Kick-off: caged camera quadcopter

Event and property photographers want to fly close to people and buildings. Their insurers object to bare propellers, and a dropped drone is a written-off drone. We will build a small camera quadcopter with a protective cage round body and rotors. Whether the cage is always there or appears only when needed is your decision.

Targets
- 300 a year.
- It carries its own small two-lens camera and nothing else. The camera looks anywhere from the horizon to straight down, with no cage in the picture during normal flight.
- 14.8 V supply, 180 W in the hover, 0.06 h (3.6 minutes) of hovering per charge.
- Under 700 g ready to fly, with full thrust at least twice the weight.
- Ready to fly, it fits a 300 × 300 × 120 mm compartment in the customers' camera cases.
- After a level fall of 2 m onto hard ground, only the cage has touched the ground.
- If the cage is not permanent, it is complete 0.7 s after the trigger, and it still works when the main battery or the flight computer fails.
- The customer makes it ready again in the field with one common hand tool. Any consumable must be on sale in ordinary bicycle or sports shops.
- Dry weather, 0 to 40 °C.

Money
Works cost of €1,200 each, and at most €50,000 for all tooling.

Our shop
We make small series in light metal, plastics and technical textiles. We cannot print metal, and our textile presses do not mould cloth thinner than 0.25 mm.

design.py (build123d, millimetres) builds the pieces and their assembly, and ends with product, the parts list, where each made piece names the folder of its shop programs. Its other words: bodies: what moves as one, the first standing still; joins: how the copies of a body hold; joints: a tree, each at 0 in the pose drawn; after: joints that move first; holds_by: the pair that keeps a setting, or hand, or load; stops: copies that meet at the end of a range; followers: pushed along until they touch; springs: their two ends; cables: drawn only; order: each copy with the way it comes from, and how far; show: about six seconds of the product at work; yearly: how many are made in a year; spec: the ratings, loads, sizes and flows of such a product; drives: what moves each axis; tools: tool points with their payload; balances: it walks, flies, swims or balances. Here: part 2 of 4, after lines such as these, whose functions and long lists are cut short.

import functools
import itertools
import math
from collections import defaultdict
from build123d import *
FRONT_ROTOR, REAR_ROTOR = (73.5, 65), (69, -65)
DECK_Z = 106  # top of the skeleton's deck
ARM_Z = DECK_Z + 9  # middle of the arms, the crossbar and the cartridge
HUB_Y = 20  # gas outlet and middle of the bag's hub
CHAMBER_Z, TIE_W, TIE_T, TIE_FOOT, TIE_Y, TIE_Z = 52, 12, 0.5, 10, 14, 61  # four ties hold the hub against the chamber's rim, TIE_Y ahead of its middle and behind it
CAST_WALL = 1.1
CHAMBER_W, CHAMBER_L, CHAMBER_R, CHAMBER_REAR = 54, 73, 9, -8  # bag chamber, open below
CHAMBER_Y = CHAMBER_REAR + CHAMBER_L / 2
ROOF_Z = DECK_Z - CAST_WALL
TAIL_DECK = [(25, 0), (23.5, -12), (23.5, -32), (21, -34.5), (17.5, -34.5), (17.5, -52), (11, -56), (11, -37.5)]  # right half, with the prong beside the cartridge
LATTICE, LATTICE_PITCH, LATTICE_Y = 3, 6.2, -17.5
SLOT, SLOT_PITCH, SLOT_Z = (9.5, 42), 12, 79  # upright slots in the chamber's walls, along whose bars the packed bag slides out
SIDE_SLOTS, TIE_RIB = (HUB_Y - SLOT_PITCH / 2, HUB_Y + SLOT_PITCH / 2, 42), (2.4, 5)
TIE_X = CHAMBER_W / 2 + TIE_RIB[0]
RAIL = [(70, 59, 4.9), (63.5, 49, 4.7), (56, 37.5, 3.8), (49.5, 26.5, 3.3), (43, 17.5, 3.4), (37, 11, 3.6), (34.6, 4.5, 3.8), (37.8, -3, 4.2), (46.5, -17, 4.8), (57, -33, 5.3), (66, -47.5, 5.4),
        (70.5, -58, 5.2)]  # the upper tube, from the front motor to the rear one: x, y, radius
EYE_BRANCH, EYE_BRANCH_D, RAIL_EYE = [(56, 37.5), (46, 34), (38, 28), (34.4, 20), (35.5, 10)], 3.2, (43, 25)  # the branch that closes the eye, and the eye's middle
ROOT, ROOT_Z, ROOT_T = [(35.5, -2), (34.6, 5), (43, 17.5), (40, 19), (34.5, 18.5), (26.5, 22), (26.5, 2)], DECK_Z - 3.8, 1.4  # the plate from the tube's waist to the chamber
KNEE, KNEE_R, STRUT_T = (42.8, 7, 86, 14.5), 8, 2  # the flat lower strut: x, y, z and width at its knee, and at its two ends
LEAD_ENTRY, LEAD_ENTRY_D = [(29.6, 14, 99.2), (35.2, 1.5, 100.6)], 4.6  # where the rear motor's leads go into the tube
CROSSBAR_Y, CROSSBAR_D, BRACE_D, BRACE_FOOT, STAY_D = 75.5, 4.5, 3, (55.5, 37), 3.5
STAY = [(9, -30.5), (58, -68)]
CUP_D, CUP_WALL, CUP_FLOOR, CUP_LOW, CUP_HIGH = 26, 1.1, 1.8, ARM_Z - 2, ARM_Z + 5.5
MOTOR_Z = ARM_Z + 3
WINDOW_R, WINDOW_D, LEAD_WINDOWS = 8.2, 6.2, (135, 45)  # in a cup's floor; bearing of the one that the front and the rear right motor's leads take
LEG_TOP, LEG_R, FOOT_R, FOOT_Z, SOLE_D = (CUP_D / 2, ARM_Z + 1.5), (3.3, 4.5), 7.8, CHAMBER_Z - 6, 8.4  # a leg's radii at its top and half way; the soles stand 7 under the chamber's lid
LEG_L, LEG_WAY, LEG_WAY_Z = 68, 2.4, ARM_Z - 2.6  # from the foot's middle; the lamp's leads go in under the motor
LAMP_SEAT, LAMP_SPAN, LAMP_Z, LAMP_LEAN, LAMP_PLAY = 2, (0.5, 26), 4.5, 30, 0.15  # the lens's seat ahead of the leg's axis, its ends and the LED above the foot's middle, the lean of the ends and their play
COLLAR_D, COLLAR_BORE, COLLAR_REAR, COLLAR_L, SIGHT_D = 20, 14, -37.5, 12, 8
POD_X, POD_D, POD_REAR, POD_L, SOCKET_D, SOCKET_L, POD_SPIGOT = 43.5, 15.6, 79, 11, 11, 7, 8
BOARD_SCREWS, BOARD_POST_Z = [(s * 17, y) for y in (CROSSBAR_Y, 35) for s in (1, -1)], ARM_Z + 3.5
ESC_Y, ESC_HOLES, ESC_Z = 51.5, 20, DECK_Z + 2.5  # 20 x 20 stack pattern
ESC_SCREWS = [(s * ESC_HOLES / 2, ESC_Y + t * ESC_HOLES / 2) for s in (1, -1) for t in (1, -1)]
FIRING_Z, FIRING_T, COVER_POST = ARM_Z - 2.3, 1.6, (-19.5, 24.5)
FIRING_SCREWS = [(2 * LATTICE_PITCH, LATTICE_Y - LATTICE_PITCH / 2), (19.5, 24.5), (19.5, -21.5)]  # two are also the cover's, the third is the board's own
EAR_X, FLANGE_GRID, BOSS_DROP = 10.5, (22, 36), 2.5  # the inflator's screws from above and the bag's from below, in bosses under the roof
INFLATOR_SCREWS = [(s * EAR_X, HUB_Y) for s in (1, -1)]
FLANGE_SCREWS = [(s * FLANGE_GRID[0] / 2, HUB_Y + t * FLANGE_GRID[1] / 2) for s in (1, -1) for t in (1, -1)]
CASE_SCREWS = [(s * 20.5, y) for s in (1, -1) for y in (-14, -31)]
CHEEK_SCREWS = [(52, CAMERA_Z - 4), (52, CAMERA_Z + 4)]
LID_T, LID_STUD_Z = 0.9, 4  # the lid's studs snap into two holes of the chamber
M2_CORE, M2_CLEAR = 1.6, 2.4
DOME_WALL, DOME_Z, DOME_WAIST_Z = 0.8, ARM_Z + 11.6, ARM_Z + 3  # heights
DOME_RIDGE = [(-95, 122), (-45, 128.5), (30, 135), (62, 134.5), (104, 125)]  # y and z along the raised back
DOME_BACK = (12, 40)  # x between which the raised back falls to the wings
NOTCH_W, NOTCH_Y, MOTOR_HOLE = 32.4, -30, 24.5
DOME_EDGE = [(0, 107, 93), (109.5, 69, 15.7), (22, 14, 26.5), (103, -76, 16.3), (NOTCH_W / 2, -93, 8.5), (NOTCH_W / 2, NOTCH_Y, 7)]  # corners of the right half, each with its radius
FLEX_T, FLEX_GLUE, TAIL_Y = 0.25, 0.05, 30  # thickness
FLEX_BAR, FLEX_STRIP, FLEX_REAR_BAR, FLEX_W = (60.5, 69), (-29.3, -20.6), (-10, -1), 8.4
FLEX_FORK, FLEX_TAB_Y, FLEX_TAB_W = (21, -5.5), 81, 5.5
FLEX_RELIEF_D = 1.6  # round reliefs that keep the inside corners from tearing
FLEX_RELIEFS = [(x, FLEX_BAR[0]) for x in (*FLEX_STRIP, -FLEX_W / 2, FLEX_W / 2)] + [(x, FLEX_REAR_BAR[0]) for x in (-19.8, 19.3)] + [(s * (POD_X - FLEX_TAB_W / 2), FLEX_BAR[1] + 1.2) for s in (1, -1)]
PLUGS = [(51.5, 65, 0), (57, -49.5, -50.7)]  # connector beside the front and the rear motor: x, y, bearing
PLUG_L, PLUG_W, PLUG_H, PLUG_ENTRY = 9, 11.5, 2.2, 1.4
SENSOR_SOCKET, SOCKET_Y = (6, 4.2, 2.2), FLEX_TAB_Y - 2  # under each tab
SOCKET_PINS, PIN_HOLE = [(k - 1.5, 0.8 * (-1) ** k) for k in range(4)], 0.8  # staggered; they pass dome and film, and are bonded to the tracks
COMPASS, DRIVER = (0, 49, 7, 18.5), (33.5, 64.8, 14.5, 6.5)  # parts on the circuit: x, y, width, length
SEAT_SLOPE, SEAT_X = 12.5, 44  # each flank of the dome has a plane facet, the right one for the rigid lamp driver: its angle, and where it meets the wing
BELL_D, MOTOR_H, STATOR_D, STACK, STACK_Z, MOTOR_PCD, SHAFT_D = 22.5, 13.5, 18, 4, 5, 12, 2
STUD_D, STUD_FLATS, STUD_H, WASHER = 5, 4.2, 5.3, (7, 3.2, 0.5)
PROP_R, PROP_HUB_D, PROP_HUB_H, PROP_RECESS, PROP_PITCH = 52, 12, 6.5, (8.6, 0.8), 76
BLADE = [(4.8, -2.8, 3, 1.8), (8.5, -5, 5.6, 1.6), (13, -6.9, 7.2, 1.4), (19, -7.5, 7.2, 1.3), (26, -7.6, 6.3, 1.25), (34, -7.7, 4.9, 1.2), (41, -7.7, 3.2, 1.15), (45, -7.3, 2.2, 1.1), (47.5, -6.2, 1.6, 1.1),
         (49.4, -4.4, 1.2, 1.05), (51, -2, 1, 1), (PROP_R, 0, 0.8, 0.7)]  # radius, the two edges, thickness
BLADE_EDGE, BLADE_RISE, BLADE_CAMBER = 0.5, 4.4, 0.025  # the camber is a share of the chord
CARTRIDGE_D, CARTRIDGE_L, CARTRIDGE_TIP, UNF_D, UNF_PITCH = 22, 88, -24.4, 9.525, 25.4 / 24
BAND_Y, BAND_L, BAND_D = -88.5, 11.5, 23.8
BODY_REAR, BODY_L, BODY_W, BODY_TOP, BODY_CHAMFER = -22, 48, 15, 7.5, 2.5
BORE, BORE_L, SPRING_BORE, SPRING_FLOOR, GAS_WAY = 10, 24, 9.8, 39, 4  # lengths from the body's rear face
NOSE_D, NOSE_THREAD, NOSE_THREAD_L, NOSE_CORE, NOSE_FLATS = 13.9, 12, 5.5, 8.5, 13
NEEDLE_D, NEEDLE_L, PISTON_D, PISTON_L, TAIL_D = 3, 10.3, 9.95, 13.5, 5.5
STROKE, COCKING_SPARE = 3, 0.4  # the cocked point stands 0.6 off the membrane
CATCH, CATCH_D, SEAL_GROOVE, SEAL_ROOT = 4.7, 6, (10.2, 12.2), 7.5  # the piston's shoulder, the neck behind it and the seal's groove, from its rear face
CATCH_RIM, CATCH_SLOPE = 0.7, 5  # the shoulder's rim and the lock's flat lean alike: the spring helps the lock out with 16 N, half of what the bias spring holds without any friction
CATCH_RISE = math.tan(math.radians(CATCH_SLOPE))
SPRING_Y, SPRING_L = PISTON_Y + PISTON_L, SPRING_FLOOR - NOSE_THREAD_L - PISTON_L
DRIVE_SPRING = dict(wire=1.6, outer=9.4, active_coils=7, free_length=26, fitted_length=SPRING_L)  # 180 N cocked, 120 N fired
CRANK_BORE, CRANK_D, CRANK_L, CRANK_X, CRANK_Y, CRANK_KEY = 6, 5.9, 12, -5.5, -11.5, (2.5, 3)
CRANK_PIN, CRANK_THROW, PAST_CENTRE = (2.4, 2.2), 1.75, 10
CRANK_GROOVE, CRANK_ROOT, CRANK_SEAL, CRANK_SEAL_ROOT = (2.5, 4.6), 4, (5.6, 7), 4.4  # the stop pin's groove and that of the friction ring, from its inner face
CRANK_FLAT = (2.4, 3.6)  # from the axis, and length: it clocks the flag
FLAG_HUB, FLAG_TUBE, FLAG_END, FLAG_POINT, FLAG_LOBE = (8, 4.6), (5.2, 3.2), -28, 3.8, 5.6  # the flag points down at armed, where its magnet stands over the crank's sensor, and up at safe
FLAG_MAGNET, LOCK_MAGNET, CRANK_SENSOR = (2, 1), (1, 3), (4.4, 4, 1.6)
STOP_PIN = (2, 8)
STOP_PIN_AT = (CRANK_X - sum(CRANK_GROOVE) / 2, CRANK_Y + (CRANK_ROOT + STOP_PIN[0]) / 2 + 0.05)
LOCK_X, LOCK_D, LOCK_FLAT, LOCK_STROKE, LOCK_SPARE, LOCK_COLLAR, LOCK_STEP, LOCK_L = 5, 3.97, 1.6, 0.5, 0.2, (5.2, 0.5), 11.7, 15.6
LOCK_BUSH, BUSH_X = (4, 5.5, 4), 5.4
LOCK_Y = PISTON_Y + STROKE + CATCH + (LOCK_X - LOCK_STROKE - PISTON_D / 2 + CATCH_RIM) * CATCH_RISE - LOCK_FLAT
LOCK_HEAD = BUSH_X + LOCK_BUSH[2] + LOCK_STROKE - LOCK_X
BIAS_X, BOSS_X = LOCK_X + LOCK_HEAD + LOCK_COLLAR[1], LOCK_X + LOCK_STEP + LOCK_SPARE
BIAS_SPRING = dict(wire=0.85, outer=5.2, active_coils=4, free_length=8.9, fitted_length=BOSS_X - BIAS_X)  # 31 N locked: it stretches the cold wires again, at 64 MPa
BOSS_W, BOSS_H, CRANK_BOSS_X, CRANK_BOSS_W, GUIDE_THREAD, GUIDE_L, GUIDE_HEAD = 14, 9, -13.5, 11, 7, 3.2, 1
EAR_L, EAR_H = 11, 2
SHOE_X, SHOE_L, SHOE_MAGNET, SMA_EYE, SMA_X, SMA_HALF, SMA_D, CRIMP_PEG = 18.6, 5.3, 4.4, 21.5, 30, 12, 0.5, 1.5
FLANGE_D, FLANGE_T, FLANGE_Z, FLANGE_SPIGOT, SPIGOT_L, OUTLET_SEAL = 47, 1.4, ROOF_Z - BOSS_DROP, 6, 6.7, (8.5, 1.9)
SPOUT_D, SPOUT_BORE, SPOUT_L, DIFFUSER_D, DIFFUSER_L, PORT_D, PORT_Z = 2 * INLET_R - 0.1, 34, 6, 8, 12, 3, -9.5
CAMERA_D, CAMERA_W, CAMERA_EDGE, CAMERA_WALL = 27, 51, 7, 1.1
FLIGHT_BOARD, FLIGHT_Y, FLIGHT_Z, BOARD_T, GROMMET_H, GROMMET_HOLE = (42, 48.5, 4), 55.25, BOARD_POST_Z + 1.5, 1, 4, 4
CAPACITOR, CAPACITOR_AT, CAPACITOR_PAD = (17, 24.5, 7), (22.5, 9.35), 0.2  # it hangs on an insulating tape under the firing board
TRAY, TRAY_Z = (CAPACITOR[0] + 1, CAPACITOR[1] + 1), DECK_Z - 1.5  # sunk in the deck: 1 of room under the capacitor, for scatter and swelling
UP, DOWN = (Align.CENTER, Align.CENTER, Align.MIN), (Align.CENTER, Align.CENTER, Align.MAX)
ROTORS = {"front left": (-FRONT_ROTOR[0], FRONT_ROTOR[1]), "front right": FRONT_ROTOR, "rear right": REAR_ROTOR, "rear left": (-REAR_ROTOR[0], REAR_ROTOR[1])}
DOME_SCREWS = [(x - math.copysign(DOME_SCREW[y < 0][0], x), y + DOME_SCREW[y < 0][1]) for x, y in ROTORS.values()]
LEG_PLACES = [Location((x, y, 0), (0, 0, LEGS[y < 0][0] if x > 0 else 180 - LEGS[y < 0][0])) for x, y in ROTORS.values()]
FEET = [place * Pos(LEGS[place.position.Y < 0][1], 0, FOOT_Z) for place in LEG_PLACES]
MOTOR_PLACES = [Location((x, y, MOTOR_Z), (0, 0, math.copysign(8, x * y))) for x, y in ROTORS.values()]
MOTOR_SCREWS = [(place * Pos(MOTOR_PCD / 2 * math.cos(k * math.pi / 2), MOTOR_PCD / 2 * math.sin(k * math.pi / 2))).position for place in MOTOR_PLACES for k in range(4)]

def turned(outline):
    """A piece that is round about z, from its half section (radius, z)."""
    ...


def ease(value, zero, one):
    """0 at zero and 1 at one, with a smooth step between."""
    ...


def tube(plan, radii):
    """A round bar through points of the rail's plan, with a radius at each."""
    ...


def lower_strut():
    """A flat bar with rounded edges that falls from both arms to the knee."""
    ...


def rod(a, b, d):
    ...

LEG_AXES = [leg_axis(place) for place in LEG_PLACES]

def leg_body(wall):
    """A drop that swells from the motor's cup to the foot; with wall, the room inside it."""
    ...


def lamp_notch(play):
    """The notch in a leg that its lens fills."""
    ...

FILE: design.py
def frame_side(stock):
    """The right side: two motor cups with their legs, and the rail, brace, stay and half crossbar between them."""
    motors, tops = [ROTORS[name] for name in ("front right", "rear right")], DOME_SCREWS[1:3]
    with BuildPart() as cups:
        with Locations(*[(x, y, CUP_LOW) for x, y in motors]):
            Cylinder(CUP_D / 2, CUP_HIGH - CUP_LOW, align=UP)
        for (x, y), (u, v) in zip(motors, tops):  # lugs that carry the dome
            with BuildSketch(Plane.XY.offset(ARM_Z)):
                with Locations((u, v)):
                    Circle(2.2)
            extrude(amount=DOME_Z - DOME_WALL - ARM_Z)
            with BuildSketch(Plane((u, v, ARM_Z), x_dir=(x - u, y - v, 0))):
                Rectangle(3.5, 3, align=(Align.MIN, Align.CENTER))
            extrude(amount=CUP_HIGH - 0.5 - ARM_Z)
        add([rod(*((x, y, ARM_Z) for x, y in STAY), STAY_D), rod((0, CROSSBAR_Y, ARM_Z), (FRONT_ROTOR[0] - 6, CROSSBAR_Y, ARM_Z), CROSSBAR_D - 0.1),
             rod((*BRACE_FOOT, ARM_Z - 0.6), (BOARD_SCREWS[0][0], CROSSBAR_Y, ARM_Z), BRACE_D), rod((POD_X, POD_REAR - SOCKET_L, ARM_Z), (POD_X, POD_REAR, ARM_Z), SOCKET_D)])
    with BuildPart() as root:
        with BuildSketch(Plane.XY.offset(ROOT_Z)):
            Polygon(*ROOT, align=None)
        extrude(amount=ROOT_T)
        with BuildSketch(Plane.XZ.offset(-KNEE[1])):
            Polygon((ROOT[-1][0], KNEE[2] + 5), (KNEE[0] - KNEE[3] / 2 + 0.8, KNEE[2] + 0.5), (KNEE[0] - KNEE[3] / 2 + 2.4, KNEE[2] + 0.5), (ROOT[1][0], ROOT_Z + 0.5), (ROOT[-1][0], ROOT_Z + 0.5), align=None)
        extrude(amount=CAST_WALL / 2, both=True)
    with BuildPart() as legs:
        add([leg_body(0).moved(axis) for axis in LEG_AXES[1:3]])
        with Locations(*FEET[1:3]):
            Cylinder(SOLE_D / 2, 2, align=UP)
        add([room.moved(axis) for axis in LEG_AXES[1:3] for room in (leg_body(CAST_WALL), lamp_notch(0))], mode=Mode.SUBTRACT)
        with Locations(*[(x, y, CUP_LOW + 0.3) for x, y in motors]):  # each ends in its cup's wall
            Cylinder((CUP_D - CUP_WALL) / 2, 10, align=UP, mode=Mode.SUBTRACT)
    with BuildPart() as side:
        add([cups.part, root.part, tube(RAIL, [r for *_, r in RAIL]), tube(EYE_BRANCH, [EYE_BRANCH_D / 2] * len(EYE_BRANCH)), lower_strut()])
        add([tube(RAIL, [r - CAST_WALL for *_, r in RAIL]), rod(*LEAD_ENTRY, LEAD_ENTRY_D)], mode=Mode.SUBTRACT)
        with Locations(*[(x, y, MOTOR_Z - CUP_FLOOR) for x, y in motors]):  # the tube opens under each motor
            Cylinder(CUP_D / 2 - CUP_WALL, 10, align=DOWN, mode=Mode.SUBTRACT)
            Cylinder(CUP_D / 2, CUP_HIGH - MOTOR_Z + CUP_FLOOR, align=UP)
        add(legs.part)
        add([rod(*((place * Pos(r, 0, LEG_WAY_Z)).position for r in (CUP_D / 2 - 5, CUP_D / 2 + 1)), LEG_WAY) for place in LEG_PLACES[1:3]], mode=Mode.SUBTRACT)
        with Locations(*MOTOR_PLACES[1:3]):
            with Locations((0, 0, stock)):
                Cylinder(CUP_D / 2 - CUP_WALL, 10, align=UP, mode=Mode.SUBTRACT)
            Cylinder(2.6, 8, mode=Mode.SUBTRACT)
            with PolarLocations(WINDOW_R, 4, 45):
                Cylinder(WINDOW_D / 2, 2 * CUP_FLOOR + 0.2, mode=Mode.SUBTRACT)
    return side.part


def tail_deck_outline():
    return TAIL_DECK[::-1] + [(-x, y) for x, y in TAIL_DECK]


@functools.cache
def skeleton_casting(stock=0.0):
    """The skeleton before its holes, with that much stock on the motor seats."""
    with BuildPart() as frame:
        with BuildSketch(Plane.XY.offset(CHAMBER_Z)):
            with Locations((0, CHAMBER_Y)):
                RectangleRounded(CHAMBER_W, CHAMBER_L, CHAMBER_R)
        extrude(amount=DECK_Z - CHAMBER_Z)
        with BuildSketch(Plane.XY.offset(ROOF_Z)):
            Polygon(*tail_deck_outline(), align=None)
            with Locations((0, LATTICE_Y)):
                with GridLocations(LATTICE_PITCH, LATTICE_PITCH, 5, 2), Locations((0, 0)):
                    Rectangle(LATTICE, LATTICE, rotation=45, mode=Mode.SUBTRACT)
                with GridLocations(LATTICE_PITCH, LATTICE_PITCH, 4, 1):
                    Rectangle(LATTICE, LATTICE, rotation=45, mode=Mode.SUBTRACT)
        extrude(amount=CAST_WALL)
        # Collar for the inflator, and the roots of its stays
        with BuildSketch(Plane.XZ.offset(-COLLAR_REAR)):
            with Locations((0, ARM_Z)):
                Circle(COLLAR_D / 2)
                Rectangle(COLLAR_D, ARM_Z - ROOF_Z, align=(Align.CENTER, Align.MAX))
        extrude(amount=-COLLAR_L)
        for s in (1, -1):
            root, tip = (Vector(s * x, y, ARM_Z) for x, y in STAY)
            with BuildSketch(Plane((root.X, root.Y, ROOF_Z), x_dir=tip - root)):
                Rectangle(14, STAY_D + 0.2, align=(Align.MIN, Align.CENTER))
            extrude(amount=ARM_Z - ROOF_Z)
        # Posts, bosses and cooling pins
        for places, d, low, high in ((BOARD_SCREWS[:2], 5, ARM_Z - 2.5, BOARD_POST_Z), (BOARD_SCREWS[2:], 4.6, ROOF_Z, BOARD_POST_Z), (ESC_SCREWS + CASE_SCREWS, 4.4, ROOF_Z, ESC_Z),
                                     (FIRING_SCREWS, 4.4, ROOF_Z, FIRING_Z), ([COVER_POST], 4.4, ROOF_Z, FIRING_Z + FIRING_T)):
            with Locations(*[(x, y, low) for x, y in places]):
                Cylinder(d / 2, high - low, align=UP)
        with Locations((0, ESC_Y, DECK_Z)):
            with GridLocations(4, 4, 4, 4):
                Box(2.2, 2.2, 1.5, align=UP)
        # The chamber's room and slots, with ribs for the screws of the bag's ties and the camera's cheeks, and the bosses under its roof
        with BuildSketch(Plane.YZ):
            with Locations(*[(HUB_Y + s * TIE_Y, TIE_Z) for s in (1, -1)]):
                Circle(TIE_RIB[1] / 2)
                Rectangle(TIE_RIB[1] / 2, TIE_Z - CHAMBER_Z - 2, align=(Align.CENTER, Align.MAX))
        extrude(amount=TIE_X, both=True)
        for plane, places, reach in ((Plane.YZ, SIDE_SLOTS, CHAMBER_W), (Plane.XZ.offset(-CHAMBER_Y), (-SLOT_PITCH, 0, SLOT_PITCH), CHAMBER_L)):
            with BuildSketch(plane):
                with Locations(*[(u, SLOT_Z) for u in places]):
                    SlotOverall(*SLOT[::-1], rotation=90)
            extrude(amount=reach / 2 + 0.1, both=True, mode=Mode.SUBTRACT)
        with BuildSketch(Plane.XY.offset(ROOF_Z)):
            with Locations((0, CHAMBER_Y)):
                RectangleRounded(CHAMBER_W - 2 * CAST_WALL, CHAMBER_L - 2 * CAST_WALL, CHAMBER_R - CAST_WALL)
        extrude(amount=CHAMBER_Z - ROOF_Z, mode=Mode.SUBTRACT)
        y, z = CHEEK_SCREWS[0]
        with BuildSketch(Plane.XY.offset(z - 2.5)):
            with Locations((CHAMBER_W / 2 - 1.9, y), (1.9 - CHAMBER_W / 2, y)):
                RectangleRounded(3, 4, 1)
        extrude(amount=ROOF_Z - z + 2.5)
        with Locations(*[(x, y, FLANGE_Z) for x, y in INFLATOR_SCREWS + FLANGE_SCREWS]):
            Cylinder(2.2, BOSS_DROP, align=UP)
        # The capacitor's tray
        with BuildSketch(Plane.XY.offset(TRAY_Z - CAST_WALL)):
            with Locations(CAPACITOR_AT):
                RectangleRounded(*(size + 2 * CAST_WALL for size in TRAY), 0.8 + CAST_WALL)
        extrude(amount=DECK_Z - TRAY_Z + 0.1)
        with BuildSketch(Plane.XY.offset(TRAY_Z)):
            with Locations(CAPACITOR_AT):
                RectangleRounded(*TRAY, 0.8)
        extrude(amount=6, mode=Mode.SUBTRACT)
        right = frame_side(stock)
        add([right, right.mirror(Plane.YZ)])
    return frame.part


# Holes: mouth, way in, diameter, depth; M2 threads have a fifth size, the depth of their core hole
TOP_THREADS = [((x, y, DOME_Z - DOME_WALL), (0, 0, -1), 2, 4.6, 6) for x, y in DOME_SCREWS] + \
    [((x, y, BOARD_POST_Z), (0, 0, -1), 2, 7, 8.2) for x, y in BOARD_SCREWS] + \
    [((x, y, z), (0, 0, -1), 2, 5.6, 6.8) for places, z in ((FIRING_SCREWS, FIRING_Z), ([COVER_POST], FIRING_Z + FIRING_T)) for x, y in places] + \
    [((x, y, DECK_Z), (0, 0, -1), 2, DECK_Z - FLANGE_Z + 0.8, DECK_Z - FLANGE_Z + 1.6) for x, y in INFLATOR_SCREWS + FLANGE_SCREWS] + \
    [((x, y, ESC_Z), (0, 0, -1), 2, ESC_Z - ROOF_Z + 0.8, ESC_Z - ROOF_Z + 1.6) for x, y in ESC_SCREWS + CASE_SCREWS]
TOP_HOLES = [((p.X, p.Y, MOTOR_Z), (0, 0, -1), M2_CLEAR, CUP_FLOOR + 0.3) for p in MOTOR_SCREWS] + \
    [((0, HUB_Y, DECK_Z), (0, 0, -1), FLANGE_SPIGOT + 0.2, CAST_WALL + 0.3), ((0, COLLAR_REAR + COLLAR_L / 2, ARM_Z + COLLAR_D / 2), (0, 0, -1), SIGHT_D, COLLAR_D / 2)]
SIDE_THREADS = [((s * CHAMBER_W / 2, y, z), (-s, 0, 0), 2, 4.2, 5) for s in (1, -1) for y, z in CHEEK_SCREWS] + \
    [((s * TIE_X, HUB_Y + t * TIE_Y, TIE_Z), (-s, 0, 0), 2, 4.4, 5.2) for s in (1, -1) for t in (1, -1)]
SIDE_HOLES = [((s * POD_X, POD_REAR, ARM_Z), (0, -1, 0), POD_SPIGOT, SOCKET_L + 0.3) for s in (1, -1)] + [((0, COLLAR_REAR, ARM_Z), (0, 1, 0), COLLAR_BORE, COLLAR_L + 0.3)] + \
    [((0, CHAMBER_Y + s * CHAMBER_L / 2, CHAMBER_Z + LID_STUD_Z - LID_T), (0, -s, 0), M2_CLEAR, CAST_WALL + 0.3) for s in (1, -1)]


def make_skeleton():
    with BuildPart() as frame:
        add(skeleton_casting())
        add([Solid.make_cylinder(d / 2, depth + 0.2, Plane(Vector(at) - Vector(way) * 0.2, z_dir=way)) for at, way, d, depth, *_ in TOP_THREADS + TOP_HOLES + SIDE_THREADS], mode=Mode.SUBTRACT)
        add([Solid.make_cylinder(M2_CORE / 2, core, Plane(at, z_dir=way)) for at, way, _, _, core in TOP_THREADS], mode=Mode.SUBTRACT)
        add([Solid.make_cylinder(d / 2, depth + 0.2, Plane(Vector(at) - Vector(way) * 0.2, z_dir=way)) for at, way, d, depth in SIDE_HOLES], mode=Mode.SUBTRACT)
    return frame.part


LAMP_AT, LAMP_PEG = Pos(0.2, 0, LAMP_Z) * Rot(0, 90, 0), (0.7, 12.5, 1.8)  # the LED's flange; the gate's peg: its end, its height and its size


def make_lamp_lens():
    """The front of a foot, in the leg's own axes."""
    with BuildPart() as inside:  # sleeve for the LED, and the peg
        with Locations(LAMP_AT * Pos(0, 0, 1)):
            Cone(2.6, 2.7, FOOT_R, align=UP)
            Cone(1.6, 1.5, 4.4, align=UP, mode=Mode.SUBTRACT)
        with Locations(Pos(LAMP_PEG[0], 0, LAMP_PEG[1]) * Rot(0, 90, 0)):
            Cone(LAMP_PEG[2] / 2, LAMP_PEG[2] / 2 + 0.15, FOOT_R, align=UP)
        add(leg_body(CAST_WALL / 2), mode=Mode.INTERSECT)
    with BuildPart() as lens:
        add(leg_body(0))
        add(leg_body(CAST_WALL), mode=Mode.SUBTRACT)
        add(lamp_notch(LAMP_PLAY), mode=Mode.INTERSECT)
        add(inside.part)
    return lens.part


POD_SPIGOT_L, POD_WAY, POD_BORE, POD_FLOOR = 6, 6.2, 13, 2  # a 4-way JST SH plug passes the way


def make_sensor_pod():
    """Along z, with its shoulder on z = 0."""
    r, spigot = POD_D / 2, POD_SPIGOT / 2 - 0.05
    return turned([(POD_WAY / 2, -POD_SPIGOT_L), (spigot - 0.3, -POD_SPIGOT_L), (spigot, 0.3 - POD_SPIGOT_L), (spigot, 0), (r - 1, 0), (r, 1), (r, POD_L - 0.4), (r - 0.4, POD_L),
                   (POD_BORE / 2, POD_L), (POD_BORE / 2, POD_FLOOR), (POD_WAY / 2, POD_FLOOR)])


def make_proximity_sensor():
    with BuildPart() as sensor:
        Cylinder(POD_BORE / 2 - 0.05, POD_L - POD_FLOOR - 0.5, align=UP)
        with Locations((2.2, 0, POD_L - POD_FLOOR - 0.5), (-2.2, 0, POD_L - POD_FLOOR - 0.5)):
            Hole(1.5, 0.6)
    return sensor.part


# ======== Dome and flexible circuit ========
def dome_height(x, y):
    wing = DOME_Z - (DOME_Z - DOME_WAIST_Z) * ease(y, -42, 8) * ease(y, 47, 8) - 4 * ease(y, 84, 112) - 3 * ease(y, -84, -104)
    (y0, z0), (y1, z1), (y2, z2), (y3, z3), (y4, z4) = DOME_RIDGE
    ridge = z0 + (z1 - z0) * ease(y, y0 - 20, y1 + 20) + (z2 - z1) * ease(y, y1 - 10, y2) + (z3 - z2) * ease(y, y2, y3) + (z4 - z3) * ease(y, y3 - 4, y4 + 6)
    flank, facet = wing + (ridge - wing) * ease(abs(x), *DOME_BACK[::-1]), DOME_Z + (SEAT_X - abs(x)) * math.tan(math.radians(SEAT_SLOPE))
    return flank + (facet - flank) * ease(abs(x), 18, 24) * ease(abs(x), SEAT_X + 2, SEAT_X - 2) * ease(abs(y - DRIVER[1]), 12, 5)


def over_dome(x, y, lift):
    return Vector(x, y, dome_height(x, y) + lift)


@functools.cache
def dome_form():
    across = [x for x in range(-100, 101, 2) if x % 4 == 0 or 16 < abs(x) < 52]
    along = [y for y in range(-104, 117, 2) if y % 4 == 0 or 48 < y < 80]
    top = Face.make_surface_from_array_of_points([[over_dome(x, y, 0) for x in across] for y in along], tol=0.01, max_deg=3, min_deg=3)
    return Solid.extrude(top, (0, 0, -60))


def under_dome(lift):
    """All that lies under the dome's outside raised by lift."""
    return dome_form().translate((0, 0, lift))


def on_dome(outline, low, high):
    """A layer of that plan which follows the dome, between two lifts above its outside."""
    with BuildPart() as layer:
        extrude(outline.moved(Pos(0, 0, DECK_Z)), amount=40, dir=(0, 0, 1))
        add(under_dome(high), mode=Mode.INTERSECT)
        add(under_dome(low), mode=Mode.SUBTRACT)
    return layer.part


def both(places):
    return [(s * x, y) for x, y, *_ in places for s in (1, -1)]


LEAD_HOLES, SENSOR_SOCKETS = both(PLUGS), both([(POD_X, SOCKET_Y)])  # the lamps' leads pass dome and film into their connectors
PIN_HOLES = [(x + u, y + v) for x, y in SENSOR_SOCKETS for u, v in SOCKET_PINS]
TAIL_NETS = "+5V +5V GND SCL SDA GND WAKE_L WAKE_R NEAR_L NEAR_R LAMPS +3V3 GND GND"
FLEX_HOLES = {PIN_HOLE: PIN_HOLES, FLEX_RELIEF_D: FLEX_RELIEFS, M2_CLEAR: LEAD_HOLES}

def dome_plan():
    with BuildSketch() as plan:
        corners = [(-x, y, r) for x, y, r in DOME_EDGE] + DOME_EDGE[:0:-1]
        Polygon(*[(x, y) for x, y, _ in corners], align=None)
        for x, y, r in corners:
            fillet(plan.vertices().sort_by_distance((x, y, 0))[0], r)
        for places, d in ((ROTORS.values(), MOTOR_HOLE), (DOME_SCREWS + LEAD_HOLES, M2_CLEAR), (PIN_HOLES, PIN_HOLE)):
            with Locations(*places):
                Circle(d / 2, mode=Mode.SUBTRACT)
        with Locations((0, TAIL_Y - 2)):
            SlotOverall(FLEX_W + 2, 3, mode=Mode.SUBTRACT)
    return plan.sketch


def make_dome():
    return on_dome(dome_plan(), -DOME_WALL, 0)


def flex_outline():
    """The circuit seen from above, before its holes."""
    (bar0, bar1), (left, right), (rear0, rear1), reach = FLEX_BAR, FLEX_STRIP, FLEX_REAR_BAR, PLUGS[0][0] + 3
    with BuildSketch() as plan:
        for x0, x1, y0, y1 in ((-reach, reach, bar0, bar1), (left, right, rear0 + 2, bar1), (left + 2, FLEX_FORK[0], rear0, rear1), (-FLEX_W / 2, FLEX_W / 2, TAIL_Y, bar1),
                               (-19, -7.5, bar0, bar1 + 1.2), (7.5, 41, bar0, bar1 + 1.2), (-41, -32, bar0, bar1 + 1.2), (-19, -10, rear0, rear1 + 1.2), (9, 18, rear0, rear1 + 1.2),
                               *((s * POD_X - FLEX_TAB_W / 2, s * POD_X + FLEX_TAB_W / 2, bar0, FLEX_TAB_Y) for s in (1, -1))):
            with Locations((x0, y0)):
                Rectangle(x1 - x0, y1 - y0, align=Align.MIN)
        for s, root in ((1, FLEX_FORK), (-1, (-(left + right) / 2 - 1, FLEX_FORK[1] - 3))):
            a, b = Vector(s * root[0], root[1]), Vector(s * PLUGS[1][0], PLUGS[1][1])
            with Locations(Location((a + b) / 2, (0, 0, math.degrees(math.atan2((b - a).Y, (b - a).X))))):
                RectangleRounded((b - a).length + 6, FLEX_W, 2)
        with Locations(*[(s * POD_X + t * (FLEX_TAB_W / 2 + 0.9), FLEX_TAB_Y - 5.5) for s in (1, -1) for t in (1, -1)]):
            Circle(1.7, mode=Mode.SUBTRACT)
    return plan.sketch


def make_flexible_circuit():
    """Two layers of silver tracks printed on orange film, formed to the dome."""
    with BuildSketch() as plan:
        add(flex_outline())
        for d, places in FLEX_HOLES.items():
            with Locations(*places):
                Circle(d / 2, mode=Mode.SUBTRACT)
    return on_dome(plan.sketch, FLEX_GLUE, FLEX_GLUE + FLEX_T)


FLEX_TOP = FLEX_GLUE + FLEX_T + 0.05


def flex_part(x, y, width, length, height):
    with BuildSketch() as plan:
        with Locations((x, y)):
            RectangleRounded(width, length, 0.6)
    return on_dome(plan.sketch, FLEX_TOP, FLEX_TOP + height)


def make_compass():
    return flex_part(*COMPASS, 0.9)


def make_compass_shield():
    with BuildSketch() as plan:
        with Locations((COMPASS[0], COMPASS[1] - 5.8)):
            RectangleRounded(COMPASS[2] - 1.2, 6, 0.4)
    return on_dome(plan.sketch, FLEX_TOP + 0.92, FLEX_TOP + 1.5)


def make_lamp_driver():
    with BuildPart() as driver:
        with BuildSketch():
            RectangleRounded(*DRIVER[2:], 0.6)
        extrude(amount=0.7)
    return driver.part


TAIL_W, TAIL_T, TAIL_R, TAIL_FOLD, TAIL_END = 7.5, 0.3, 1.2, 30, (FLIGHT_Y - FLIGHT_BOARD[1] / 2 + 0.4, FLIGHT_Z + BOARD_T + 0.05)


def make_circuit_tail():
    """Flat cable from the circuit's middle branch down to the flight board's socket; its fold lets the dome be lifted aside"""
    top, turn = dome_height(0, TAIL_Y) + FLEX_TOP + TAIL_T / 2, TAIL_Y - 2.6
    with BuildPart() as tail:
        with BuildSketch(Plane.YZ):
            with BuildLine():
                FilletPolyline((TAIL_Y + 4, top), (turn, top), (turn, top - 2.5), (turn + TAIL_FOLD, top - 2.5), (turn + TAIL_FOLD, top - 5.4), (turn, top - 5.4), (turn, TAIL_END[1] + TAIL_T / 2),
                               (TAIL_END[0], TAIL_END[1] + TAIL_T / 2), radius=TAIL_R)
                offset(amount=TAIL_T / 2)
            make_face()
        extrude(amount=TAIL_W / 2, both=True)
    return tail.part


def make_connector():
    with BuildPart() as plug:
        with BuildSketch():
            RectangleRounded(PLUG_L, PLUG_W, 0.6)
            with Locations((PLUG_L / 2, 0)):
                Rectangle(2.4, 5, mode=Mode.SUBTRACT)
        extrude(amount=PLUG_H)
        with Locations((-2.6, 0, PLUG_H)):
            with GridLocations(1.6, 1.7, 2, 6):
                Box(0.8, 0.9, 1, mode=Mode.SUBTRACT)
        Cylinder(M2_CLEAR / 2, PLUG_ENTRY, align=UP, mode=Mode.SUBTRACT)  # entry of the lamp's leads
    return plug.part


def make_sensor_socket():
    """It hangs under z = 0, and its pins stand up."""
    with BuildPart() as socket:
        Box(*SENSOR_SOCKET, align=DOWN)
        with Locations(*SOCKET_PINS):
            Box(0.3, 0.3, DOME_WALL + FLEX_TOP + 0.4, align=UP)
    return socket.part


# ======== Motors and propellers ========
def make_lead_bush():
    """Lines the window through which a motor's leads leave its cup."""
    r = WINDOW_D / 2 + 0.15
    return turned([(2.4, -0.5), (3.6, -0.5), (3.6, 0), (r, 0), (r, CUP_FLOOR), (2.4, CUP_FLOOR)])


def make_motor_base():
    with BuildPart() as base:
        with BuildSketch():
            Circle(8.5)
            with PolarLocations(8.5, 4, 45):
                Circle(3.6, mode=Mode.SUBTRACT)
        extrude(amount=2.8)
        Cylinder(3.5, 10, align=UP)
        Cylinder(2.1, 10, align=UP, mode=Mode.SUBTRACT)
        with Locations((0, 0, 1.5), (0, 0, 8.75 + 0.25)):
            Cylinder(2.5, 3, mode=Mode.SUBTRACT)
        with PolarLocations(MOTOR_PCD / 2, 4):
            Cylinder(1, 2.8, align=UP, mode=Mode.SUBTRACT)
    return base.part


def make_motor_stator():
    with BuildPart() as stator:
        with BuildSketch(Plane.XY.offset(STACK_Z)):
            Circle(STATOR_D / 2)
            Circle(STATOR_D / 2 - 0.7, mode=Mode.SUBTRACT)
            with PolarLocations(STATOR_D / 2, 12, 15):
                Rectangle(2, 1.1, mode=Mode.SUBTRACT)
            with PolarLocations(6.4, 12):
                Rectangle(4.4, 1.1)
            Circle(4.7)
            Circle(3.5, mode=Mode.SUBTRACT)
        extrude(amount=STACK)
    return stator.part


def make_motor_windings():
    with BuildPart() as coils:
        for k in range(12):
            with BuildSketch(Plane.YZ.rotated((0, 0, 30 * k)).offset(4.8)):
                with Locations((0, STACK_Z + STACK / 2)):
                    RectangleRounded(2.4, STACK + 2, 1.1)
                    Rectangle(1.14, STACK + 0.04, mode=Mode.SUBTRACT)
            extrude(amount=3.3)
    return coils.part


def make_motor_magnets():
    with BuildPart() as magnets:
        with BuildSketch(Plane.XY.offset(STACK_Z - 0.5)):
            Circle(BELL_D / 2 - 0.75)
            Circle(STATOR_D / 2 + 0.25, mode=Mode.SUBTRACT)
            with PolarLocations(STATOR_D / 2 + 1, 14):
                Rectangle(3, 0.8, mode=Mode.SUBTRACT)
        extrude(amount=STACK + 1)
    return magnets.part


def make_motor_bell():
    """Its boss seats in the recess of the propeller's hub, whose rim stands clear."""
    r, boss, seat = BELL_D / 2, PROP_RECESS[0] / 2 - 0.3, MOTOR_H + PROP_RECESS[1]
    with BuildPart() as bell:
        with BuildSketch(Plane.XZ):
            Polygon((0, -0.8), (SHAFT_D / 2, -0.8), (SHAFT_D / 2, -0.1), (0.75, -0.1), (0.75, 0.4), (SHAFT_D / 2, 0.4), (SHAFT_D / 2, 10.1), (1.5, 10.1), (3, 11.2), (r - 0.75, 11.2), (r - 0.75, 3.5), (r, 3.5),
                    (r, 11.8), (r - 0.7, 12.5), (boss, 12.5), (boss, seat), (STUD_D / 2, seat), (STUD_D / 2, MOTOR_H + STUD_H - 0.3), (STUD_D / 2 - 0.3, MOTOR_H + STUD_H),
                    (1.5, MOTOR_H + STUD_H), (1.5, MOTOR_H - 1), (0, MOTOR_H - 1), align=None)
        revolve(axis=Axis.Z)
        with BuildSketch(Plane.XY.offset(11)) as windows:
            with PolarLocations(8.5, 9, 20):
                Polygon((-2, 0), (1.3, -2.3), (1.3, 2.3), align=None)
            fillet(windows.vertices(), 0.5)
        extrude(amount=2, mode=Mode.SUBTRACT)
        with Locations((STUD_FLATS / 2 + 1, 0, seat), (-STUD_FLATS / 2 - 1, 0, seat)):
            Box(2, STUD_D, STUD_H, align=UP, mode=Mode.SUBTRACT)
    return bell.part


def ring(outer, inner, height):
    with BuildPart() as part:
        Cylinder(outer / 2, height, align=UP)
        Hole(inner / 2)
    return part.part


def make_motor_bearing():  # 2 x 5 x 2.5
    return ring(5, SHAFT_D + 0.06, 2.5)


def make_motor_clip():
    with BuildPart() as clip:
        Cylinder(2, 0.4, align=UP)
        Hole(0.75)
        Box(3, 1.2, 1, align=(Align.MIN, Align.CENTER, Align.MIN), mode=Mode.SUBTRACT)
    return clip.part


def blade_line(r, a, b):
    """Seven points across the middle of a clockwise blade at radius r, from its high leading edge."""
    slope = min(PROP_PITCH / (2 * math.pi * r), BLADE_RISE / (b - a), 0.5)
    return [Vector(r, a + (b - a) * k / 6, PROP_HUB_H / 2 + (b - a) * (BLADE_CAMBER * math.sin(k * math.pi / 3) - slope * (k / 6 - 0.5))) for k in range(7)]


def make_clockwise_propeller():
    """The blade is cambered in an S, as on reversible propellers, and the hub is the same either way up: the rear pair is fitted turned over."""
    sections = []
    for r, a, b, thick in BLADE:
        swell = [BLADE_EDGE + (thick - BLADE_EDGE) * share for share in (0, 0.75, 0.95, 1, 0.95, 0.75, 0)]
        top, under = ([p + Vector(0, 0, s * t / 2) for p, t in zip(blade_line(r, a, b), swell)] for s in (1, -1))
        sections.append(Wire([Edge.make_spline(top), Edge.make_line(top[-1], under[-1]), Edge.make_spline(under[::-1]), Edge.make_line(under[0], top[0])]))
    blade = Solid.make_loft(sections)
    with BuildPart() as prop:
        Cone(PROP_HUB_D / 2, PROP_HUB_D / 2 - 0.07, PROP_HUB_H, align=UP, rotation=(0, 0, 60))
        add([blade.rotate(Axis.Z, 120 * k) for k in range(3)])
        with Locations((0, 0, 0), (0, 0, PROP_HUB_H)):
            Cylinder(PROP_RECESS[0] / 2, 2 * PROP_RECESS[1], mode=Mode.SUBTRACT)
        with BuildSketch():  # keyed on the stud's flats
            Circle(STUD_D / 2 + 0.05)
            Rectangle(STUD_FLATS + 0.1, 2 * STUD_D, mode=Mode.INTERSECT)
        extrude(amount=PROP_HUB_H, mode=Mode.SUBTRACT)
    return prop.part


def make_anticlockwise_propeller():
    with BuildPart() as prop:
        add(mirror(make_clockwise_propeller(), about=Plane.XZ, mode=Mode.PRIVATE))
    return prop.part


# ======== Cartridge and inflator ========
def make_cartridge():
    """Its pierced membrane lies on z = 0, the bottle toward -z."""
    r, neck, shoulder = CARTRIDGE_D / 2, UNF_D / 2, COLLAR_REAR - CARTRIDGE_TIP - 0.3
    with BuildPart() as bottle:
        with BuildSketch(Plane.XZ) as side:
            Polygon((0, 0), (4.1, 0), (4.1, -3), (neck, -3), (neck, shoulder), (5.6, shoulder), (r, shoulder - 16), (r, -CARTRIDGE_L), (0, -CARTRIDGE_L), align=None)
            fillet(side.vertices().group_by(Axis.X)[-1].sort_by(Axis.Y)[-1], 14)
            fillet(side.vertices().group_by(Axis.X)[-1].sort_by(Axis.Y)[0], r - 0.5)
        revolve(axis=Axis.Z)
        with BuildSketch(Plane.XZ) as room:
            Polygon((0, 1), (NEEDLE_D / 2 + 0.05, 1), (NEEDLE_D / 2 + 0.05, -0.4), (3, -0.4), (3, shoulder - 1), (r - 1.1, shoulder - 18), (r - 1.1, 1.1 - CARTRIDGE_L), (0, 1.1 - CARTRIDGE_L), align=None)
            fillet(room.vertices().group_by(Axis.X)[-1].sort_by(Axis.Y)[0], r - 1.6)
        revolve(axis=Axis.Z, mode=Mode.SUBTRACT)
    return bottle.part


def make_grip_band():  # stretched over the bottle; free, it is a tube of 20 x 22
    return ring(BAND_D, CARTRIDGE_D, BAND_L)


def body_plan():
    """The inflator body's corners seen from above, anticlockwise."""
    w, ear, boss, crank = BODY_W / 2, EAR_X + 3, LOCK_Y - BODY_REAR, CRANK_Y - BODY_REAR
    return [(-w, 0), (w, 0), (w, boss - BOSS_W / 2), (BOSS_X, boss - BOSS_W / 2), (BOSS_X, boss + BOSS_W / 2), (w, boss + BOSS_W / 2), (w, BODY_L - EAR_L), (ear, BODY_L - EAR_L),
            (ear, BODY_L), (-ear, BODY_L), (-ear, BODY_L - EAR_L), (-w, BODY_L - EAR_L),
            (-w, crank + CRANK_BOSS_W / 2), (CRANK_BOSS_X, crank + CRANK_BOSS_W / 2), (CRANK_BOSS_X, crank - CRANK_BOSS_W / 2), (-w, crank - CRANK_BOSS_W / 2)]


BODY_CORNER, BODY_LOW = (3, 1), DECK_Z - ARM_Z
RELIEF_L, LEAD_IN = LOCK_Y - BODY_REAR + LOCK_BUSH[1] / 2 + 0.2, 30  # the piston's seal passes the holes of lock and crank untouched, and enters the bore over a cone
BODY_BORES = [(NOSE_THREAD, NOSE_THREAD_L + 0.5), (NOSE_THREAD - 1, RELIEF_L), (BORE, BORE_L), (SPRING_BORE, SPRING_FLOOR), (GAS_WAY, HUB_Y - BODY_REAR + 2)]  # diameter, depth
PORT_BORES = [OUTLET_SEAL, (FLANGE_SPIGOT + 0.2, FLANGE_Z + SPIGOT_L - DECK_Z + 0.4), (GAS_WAY, -BODY_LOW + 1)]
LOCK_BORES = [(GUIDE_THREAD, GUIDE_L + 0.8), (GUIDE_THREAD - 0.5, BOSS_X - BUSH_X - LOCK_BUSH[2]), (LOCK_BUSH[1], BOSS_X - 2)]
CRANK_DEPTH, CRANK_LEAD_IN = -CRANK_BOSS_X - 2, 0.4


def make_inflator_body():
    """The bore runs along y from the rear face."""
    w = BODY_W / 2
    with BuildPart() as body:
        with BuildSketch(Plane.XY.offset(BODY_LOW)) as plan:
            Polygon(*body_plan(), align=None)
            fillet(plan.vertices().filter_by(lambda v: v.Y > 1 and abs(v.X) < w + 1), BODY_CORNER[0])
            fillet(plan.vertices().filter_by(lambda v: abs(v.X) > EAR_X + 2), BODY_CORNER[1])
        extrude(amount=BODY_TOP - BODY_LOW)
        with Locations(*[(x, 0, z) for x in (w, -w - 20) for z in (BOSS_H / 2, -BOSS_H / 2 - 10)]):  # over and under the two bosses
            Box(20, BODY_L / 2, 10, align=Align.MIN, mode=Mode.SUBTRACT)
        with Locations((w, BODY_L / 2, BODY_LOW + EAR_H), (-w - 20, BODY_L / 2, BODY_LOW + EAR_H)):
            Box(20, BODY_L, 20, align=Align.MIN, mode=Mode.SUBTRACT)
        with BuildSketch(Plane.XZ):
            for s in (1, -1):
                Polygon(*[(s * w, BODY_TOP - BODY_CHAMFER), (s * w, BODY_TOP), (s * (w - BODY_CHAMFER), BODY_TOP)][::s], align=None)
        extrude(amount=-BODY_L, mode=Mode.SUBTRACT)
        for face, bores in ((Plane.XZ, BODY_BORES), (Plane((0, HUB_Y - BODY_REAR, BODY_LOW), z_dir=(0, 0, -1)), PORT_BORES), (Plane((BOSS_X, LOCK_Y - BODY_REAR, 0), z_dir=(1, 0, 0)), LOCK_BORES)):
            with Locations(face):
                for d, depth in bores:
                    Cylinder(d / 2, depth, align=DOWN, mode=Mode.SUBTRACT)
        with BuildSketch(Plane.XZ.offset(-RELIEF_L)):
            Circle(BODY_BORES[1][0] / 2)
        extrude(amount=1.5, dir=(0, 1, 0), taper=LEAD_IN, mode=Mode.SUBTRACT)
        with Locations(Plane((CRANK_BOSS_X, CRANK_Y - BODY_REAR, 0), z_dir=(-1, 0, 0))):
            CounterSinkHole(CRANK_BORE / 2, CRANK_BORE / 2 + CRANK_LEAD_IN, CRANK_DEPTH, 90)
        for places, d in ((INFLATOR_SCREWS, M2_CLEAR), ([STOP_PIN_AT], STOP_PIN[0])):
            with Locations(*[(x, y - BODY_REAR) for x, y in places]):
                Hole(d / 2)
    return body.part


NOSE_REAR, NOSE_SEAT, NOSE_SEAL, NOSE_RELIEF, UNF_L, FLATS_L = COLLAR_REAR - BODY_REAR, CARTRIDGE_TIP - BODY_REAR, (7.8, 1.6), (10.6, 1.5), 11.3, 3
UNF_RELIEF, UNF_LEAD_IN = 9.8, 0.4  # the thread runs out into a relief, 1.2 beyond the end of the cartridge's own
NOSE_LIP = (6.5, 0.3)  # bore and thickness of the lip that keeps the O-ring, 7 across, in its gland
BLEED_D, BLEED_Z = 1.5, NOSE_SEAT - 0.85  # gas that passes the seal leaves here, under the cover, and not along the thread at the hand


def make_inflator_nose():
    """Its shoulder lies on z = 0; the cartridge screws in from -z (3/8-24 UNF)."""
    r, floor = NOSE_D / 2, NOSE_SEAT + NOSE_SEAL[1]
    with BuildPart() as nose:
        add(turned([(UNF_D / 2, NOSE_REAR + UNF_LEAD_IN), (UNF_D / 2 + UNF_LEAD_IN, NOSE_REAR), (r - 0.4, NOSE_REAR), (r, NOSE_REAR + 0.4), (r, 0), (NOSE_RELIEF[0] / 2, 0), (NOSE_RELIEF[0] / 2, NOSE_RELIEF[1]), (NOSE_THREAD / 2, NOSE_RELIEF[1]),
                    (NOSE_THREAD / 2, NOSE_THREAD_L - 0.6), (NOSE_THREAD / 2 - 0.6, NOSE_THREAD_L), (NEEDLE_D / 2 + 0.1, NOSE_THREAD_L), (NEEDLE_D / 2 + 0.1, floor), (NOSE_SEAL[0] / 2, floor),
                    (NOSE_SEAL[0] / 2, NOSE_SEAT + NOSE_LIP[1]), (NOSE_LIP[0] / 2, NOSE_SEAT + NOSE_LIP[1]), (NOSE_LIP[0] / 2, NOSE_SEAT),
                    (UNF_RELIEF / 2, NOSE_SEAT), (UNF_RELIEF / 2, NOSE_REAR + UNF_L), (UNF_D / 2, NOSE_REAR + UNF_L)]))
        with Locations((NOSE_FLATS / 2 + 2, 0, 0), (-NOSE_FLATS / 2 - 2, 0, 0)):  # spanner flats
            Box(4, NOSE_D, FLATS_L, align=DOWN, mode=Mode.SUBTRACT)
        with Locations((0, 0, BLEED_Z)):
            Cylinder(BLEED_D / 2, NOSE_D + 1, rotation=(90, 0, 0), mode=Mode.SUBTRACT)
    return nose.part


PIERCER_END, ORIFICE, TAIL_BORE, TAIL_BORE_END = PISTON_L + SPRING_L - STROKE - COCKING_SPARE, 1.7, 3.5, 3
NEEDLE_BEVEL, NEEDLE_SLANT = (1.8, 1.3), 30


def make_piercer():
    """Slanted hollow needle, piston with the catch and the seal's groove, and the tail that guides the spring.
    The needle's blunt heel folds the membrane aside; it cuts at its bore, and the way only widens from there, so that a slug cannot lodge."""
    r, (near, far) = PISTON_D / 2, SEAL_GROOVE
    with BuildPart() as piercer:
        add(turned([(ORIFICE / 2, -NEEDLE_L), (NEEDLE_BEVEL[0] / 2, -NEEDLE_L), (NEEDLE_D / 2, NEEDLE_BEVEL[1] - NEEDLE_L), (NEEDLE_D / 2, 0), (CATCH_D / 2 - 0.3, 0), (CATCH_D / 2, 0.3),
                    (CATCH_D / 2, CATCH), (r - CATCH_RIM, CATCH), (r, CATCH + CATCH_RIM * CATCH_RISE), (r, near), (SEAL_ROOT / 2, near), (SEAL_ROOT / 2, far), (r, far),
                    (r, PISTON_L - 0.3), (r - 0.3, PISTON_L), (TAIL_D / 2, PISTON_L), (TAIL_D / 2, PIERCER_END - 0.3), (TAIL_D / 2 - 0.3, PIERCER_END), (TAIL_BORE / 2, PIERCER_END),
                    (TAIL_BORE / 2, TAIL_BORE_END), (ORIFICE / 2, TAIL_BORE_END - 0.54)]))
        with Locations(Location((-NEEDLE_BEVEL[0] / 2 - 0.05, 0, -NEEDLE_L), (0, -NEEDLE_SLANT, 0))):
            Box(10, 10, 5, align=DOWN, mode=Mode.SUBTRACT)
    return piercer.part


CRANK_PIN_AT = tuple(-CRANK_THROW * f(math.radians(PAST_CENTRE)) for f in (math.sin, math.cos))


def make_cocking_crank():
    """Its inner face lies on z = 0. The stop pin runs in a groove with a U-shaped root, which keeps the crank in and ends its half turn."""
    r, (near, far) = CRANK_D / 2, CRANK_SEAL
    with BuildPart() as crank:
        add(turned([(0, 0), (r, 0), (r, near), (CRANK_SEAL_ROOT / 2, near), (CRANK_SEAL_ROOT / 2, far), (r, far), (r, CRANK_L - 0.3), (r - 0.3, CRANK_L), (0, CRANK_L)]))
        with Locations(CRANK_PIN_AT):
            Cylinder(CRANK_PIN[0] / 2, CRANK_PIN[1], align=DOWN)
        with BuildSketch(Plane.XY.offset(CRANK_GROOVE[0])):
            Circle(r + 1)
            with Locations((r, 0)):
                SlotCenterToCenter(2 * r, CRANK_ROOT, mode=Mode.SUBTRACT)
        extrude(amount=CRANK_GROOVE[1] - CRANK_GROOVE[0], mode=Mode.SUBTRACT)
        with BuildSketch(Plane.XY.offset(CRANK_L)):
            RegularPolygon(CRANK_KEY[0] / 2 + 0.025, 6, major_radius=False)
        extrude(amount=-CRANK_KEY[1], mode=Mode.SUBTRACT)
        with Locations((-CRANK_FLAT[0], 0, CRANK_L)):
            Box(r, CRANK_D, CRANK_FLAT[1], align=(Align.MAX, Align.CENTER, Align.MAX), mode=Mode.SUBTRACT)
    return crank.part


FLAG_Z, FLAG_L = CRANK_L - CRANK_FLAT[1], CRANK_X - FLAG_END - CRANK_L + CRANK_FLAT[1]
FLAG_MAGNET_AT = Pos(FLAG_MAGNET[1] - FLAG_LOBE, 0, FLAG_HUB[1] / 2) * Rot(0, -90, 0)


def make_crank_flag():
    """It shows the crank's state in the cover's wall, and leads the key in to its socket. Its hub stands on z = 0."""
    (hub, hub_l), (outer, bore) = FLAG_HUB, FLAG_TUBE
    with BuildPart() as flag:
        with BuildSketch():
            Circle(hub / 2)
            Rectangle(FLAG_LOBE, 4, align=(Align.MAX, Align.CENTER))
        extrude(amount=hub_l)
        Cylinder(outer / 2, FLAG_L, align=UP)
        with BuildSketch(Plane.XY.offset(FLAG_L)):
            Polygon((-FLAG_POINT, 0.4), (-FLAG_POINT, -0.4), (-1.6, -2), (-1.6, 2), align=None)
        extrude(amount=-2)
        with Locations((0, 0, FLAG_L)):
            CounterSinkHole(bore / 2, bore / 2 + 0.3, counter_sink_angle=90)
        with BuildSketch():
            Circle(CRANK_D / 2 + 0.1)
            with Locations((-CRANK_FLAT[0] - 0.1, 0)):
                Rectangle(2, CRANK_D, align=(Align.MAX, Align.CENTER), mode=Mode.SUBTRACT)
        extrude(amount=CRANK_FLAT[1], mode=Mode.SUBTRACT)
        with Locations(FLAG_MAGNET_AT):
            Cylinder(FLAG_MAGNET[0] / 2 + 0.05, FLAG_MAGNET[1], align=UP, mode=Mode.SUBTRACT)
    return flag.part


def magnet(d, length):
    with BuildPart() as part:
        Cylinder(d / 2, length, align=UP)
    return part.part


LOCK_STEP_D, LOCK_THREAD_L = 3.2, LOCK_X + LOCK_L - SHOE_X


def make_lock():
    """Head with the leaning flat that bears the piercer, collar that stops on the bush, step that stops on the guide, and the stem with its M2 thread."""
    collar, seat = LOCK_COLLAR[0] / 2, LOCK_HEAD + LOCK_COLLAR[1]
    with BuildPart() as lock:
        add(turned([(0, 0), (LOCK_D / 2, 0), (LOCK_D / 2, LOCK_HEAD), (collar, LOCK_HEAD), (collar, seat), (LOCK_STEP_D / 2, seat), (LOCK_STEP_D / 2, LOCK_STEP), (1, LOCK_STEP),
                    (1, LOCK_L - 0.25), (0.75, LOCK_L), (0, LOCK_L)]))
        with Locations(Location((0, LOCK_FLAT, 0), (-CATCH_SLOPE, 0, 0))):
            Box(2 * LOCK_D, LOCK_D, 2 * LOCK_HEAD - 0.6, align=(Align.CENTER, Align.MIN, Align.CENTER), mode=Mode.SUBTRACT)
    return lock.part


def make_lock_bush():
    bore, outer, length = LOCK_BUSH
    with BuildPart() as bush:
        add(turned([(bore / 2, 0), (outer / 2 - 0.18, 0), (outer / 2, 0.5), (outer / 2, length - 0.5), (outer / 2 - 0.18, length), (bore / 2, length)]))
        with Locations((outer / 2, 0, 0)):  # its joint, turned out of the loaded side
            Box(outer, 0.15, length, align=UP, mode=Mode.SUBTRACT)
    return bush.part


def make_stop_pin():
    r, length, wall = STOP_PIN[0] / 2 + 0.02, STOP_PIN[1], 0.4  # free, it is 2.3 across
    with BuildPart() as pin:
        add(turned([(r - wall, 0), (r - 0.15, 0), (r, 0.4), (r, length - 0.4), (r - 0.15, length), (r - wall, length)]))
        with Locations((0, r, 0)):  # its slot, turned away from the crank
            Box(0.15, 2 * r, length, align=UP, mode=Mode.SUBTRACT)
    return pin.part


GUIDE_AF, GUIDE_BORE, GUIDE_CUP, GUIDE_RELIEF = 8, 2.1, 5.4, (6.3, 1)


def make_lock_guide():
    """A cup with an M7 x 0.5 thread round the bias spring; the head, its floor, stands on z = 0."""
    with BuildPart() as guide:
        with BuildSketch():
            RegularPolygon(GUIDE_AF / 2, 6, major_radius=False)
        extrude(amount=GUIDE_HEAD)
        add(turned([(0, 0), (0, -GUIDE_L), (GUIDE_THREAD / 2 - 0.3, -GUIDE_L), (GUIDE_THREAD / 2, 0.3 - GUIDE_L), (GUIDE_THREAD / 2, -GUIDE_RELIEF[1]), (GUIDE_RELIEF[0] / 2, -GUIDE_RELIEF[1]), (GUIDE_RELIEF[0] / 2, 0)]))
        Hole(GUIDE_BORE / 2)
        Cylinder(GUIDE_CUP / 2, GUIDE_L, align=DOWN, mode=Mode.SUBTRACT)
    return guide.part


def coil(spring):
    return ring(spring["outer"], spring["outer"] - 2 * spring["wire"], spring["fitted_length"])


def make_drive_spring():
    return coil(DRIVE_SPRING)


def make_bias_spring():
    return coil(BIAS_SPRING)


SHOE_D, SHOE_TAP, SHOE_CORE, SHOE_EYE, SHOE_MAGNET_HOLE = 3.8, 2.6, 3.2, (1.4, 2.6), 1.1  # the eye, and its countersinks


def make_sma_shoe():
    """A cap whose hard anodised skin insulates the wires; it is screwed on while the cocked piercer holds the lock by its flat, and the wires in its eye keep the two so.
    Its magnet tells the firing board where the lock stands: home only if the piercer is cocked."""
    with BuildPart() as shoe:
        add(turned([(1, 0), (SHOE_D / 2, 0), (SHOE_D / 2, SHOE_L), (0, SHOE_L), (0, SHOE_CORE), (M2_CORE / 2, SHOE_CORE), (M2_CORE / 2, SHOE_TAP), (1, SHOE_TAP)]))
        with Locations(*[Plane((0, s * SHOE_D / 2, SMA_EYE - SHOE_X), z_dir=(0, s, 0)) for s in (1, -1)]):
            CounterSinkHole(SHOE_EYE[0] / 2, SHOE_EYE[1] / 2, SHOE_D / 2, 90)
        with Locations((0, 0, SHOE_MAGNET)):
            Cylinder(SHOE_MAGNET_HOLE / 2, SHOE_D + 1, rotation=(0, 90, 0), mode=Mode.SUBTRACT)
    return shoe.part


def make_sma_crimps():
    """Each has a peg that takes the pull, and a solder tab. The second is closed last, on the screwed-down board, with the lock home and the cold wires drawn taut."""
    with BuildPart() as crimps:
        with Locations((0, SMA_HALF), (0, -SMA_HALF)):
            Cylinder(1.3, 1.5, align=UP)
            Cylinder(CRIMP_PEG / 2, FIRING_T - 0.4, align=DOWN)
            Box(4, 2, 0.3, align=(Align.MAX, Align.CENTER, Align.MIN))
    return crimps.part


def make_inlet_flange():
    """Its top face lies on z = 0 under the roof's bosses, and the bag's neck is sealed to its rim. The gas leaves the diffuser sideways, clear of the relief valve."""
    rim, end, floor = -FLANGE_T - SPOUT_L, -FLANGE_T - DIFFUSER_L, PORT_Z - PORT_D / 2 - 0.3
    with BuildPart() as flange:
        add(turned([(GAS_WAY / 2, SPIGOT_L), (GAS_WAY / 2, floor), (0, floor - 0.7), (0, end), (DIFFUSER_D / 2 - 1, end), (DIFFUSER_D / 2, end + 1), (DIFFUSER_D / 2, -FLANGE_T), (SPOUT_BORE / 2, -FLANGE_T),
                    (SPOUT_BORE / 2, rim), (SPOUT_D / 2 - 0.4, rim), (SPOUT_D / 2, rim + 0.4), (SPOUT_D / 2, -FLANGE_T), (FLANGE_D / 2, -FLANGE_T), (FLANGE_D / 2, 0),
                    (FLANGE_SPIGOT / 2, 0), (FLANGE_SPIGOT / 2, SPIGOT_L - 0.7), (FLANGE_SPIGOT / 2 - 0.3, SPIGOT_L)]))
        with Locations((0, 0, PORT_Z)):
            Cylinder(PORT_D / 2, DIFFUSER_D + 1, rotation=(0, 90, 0), mode=Mode.SUBTRACT)
        with GridLocations(*FLANGE_GRID, 2, 2):
            Hole(M2_CLEAR / 2)
    return flange.part


# ======== Camera ========
GEARBOX, GEARBOX_L, CAN_L, D_SHAFT, D_FLAT = (12, 10), 9, 15, 3, 2.5  # N20 gear motor
OIS_Y, OIS_HALF = 5.4, (11, 4.5)


def along_x(x, d, length):
    return Solid.make_cylinder(d / 2, length, Plane((x, 0, 0), x_dir=(0, 0.6, 0.8), z_dir=(1, 0, 0)))


def camera_barrel(wall):
    with BuildPart() as barrel:
        add(along_x(wall - CAMERA_W / 2, CAMERA_D - 2 * wall, CAMERA_W - 2 * wall))
        fillet(barrel.edges().filter_by(GeomType.CIRCLE), CAMERA_EDGE - wall)
    return barrel.part


def sector(reach, middle, angle):
    """The corners of a slice about the origin."""
    return [(0, 0), *((reach * math.cos(a), reach * math.sin(a)) for a in (math.radians(middle + angle * k / 2) for k in (-1, 0, 1)))]
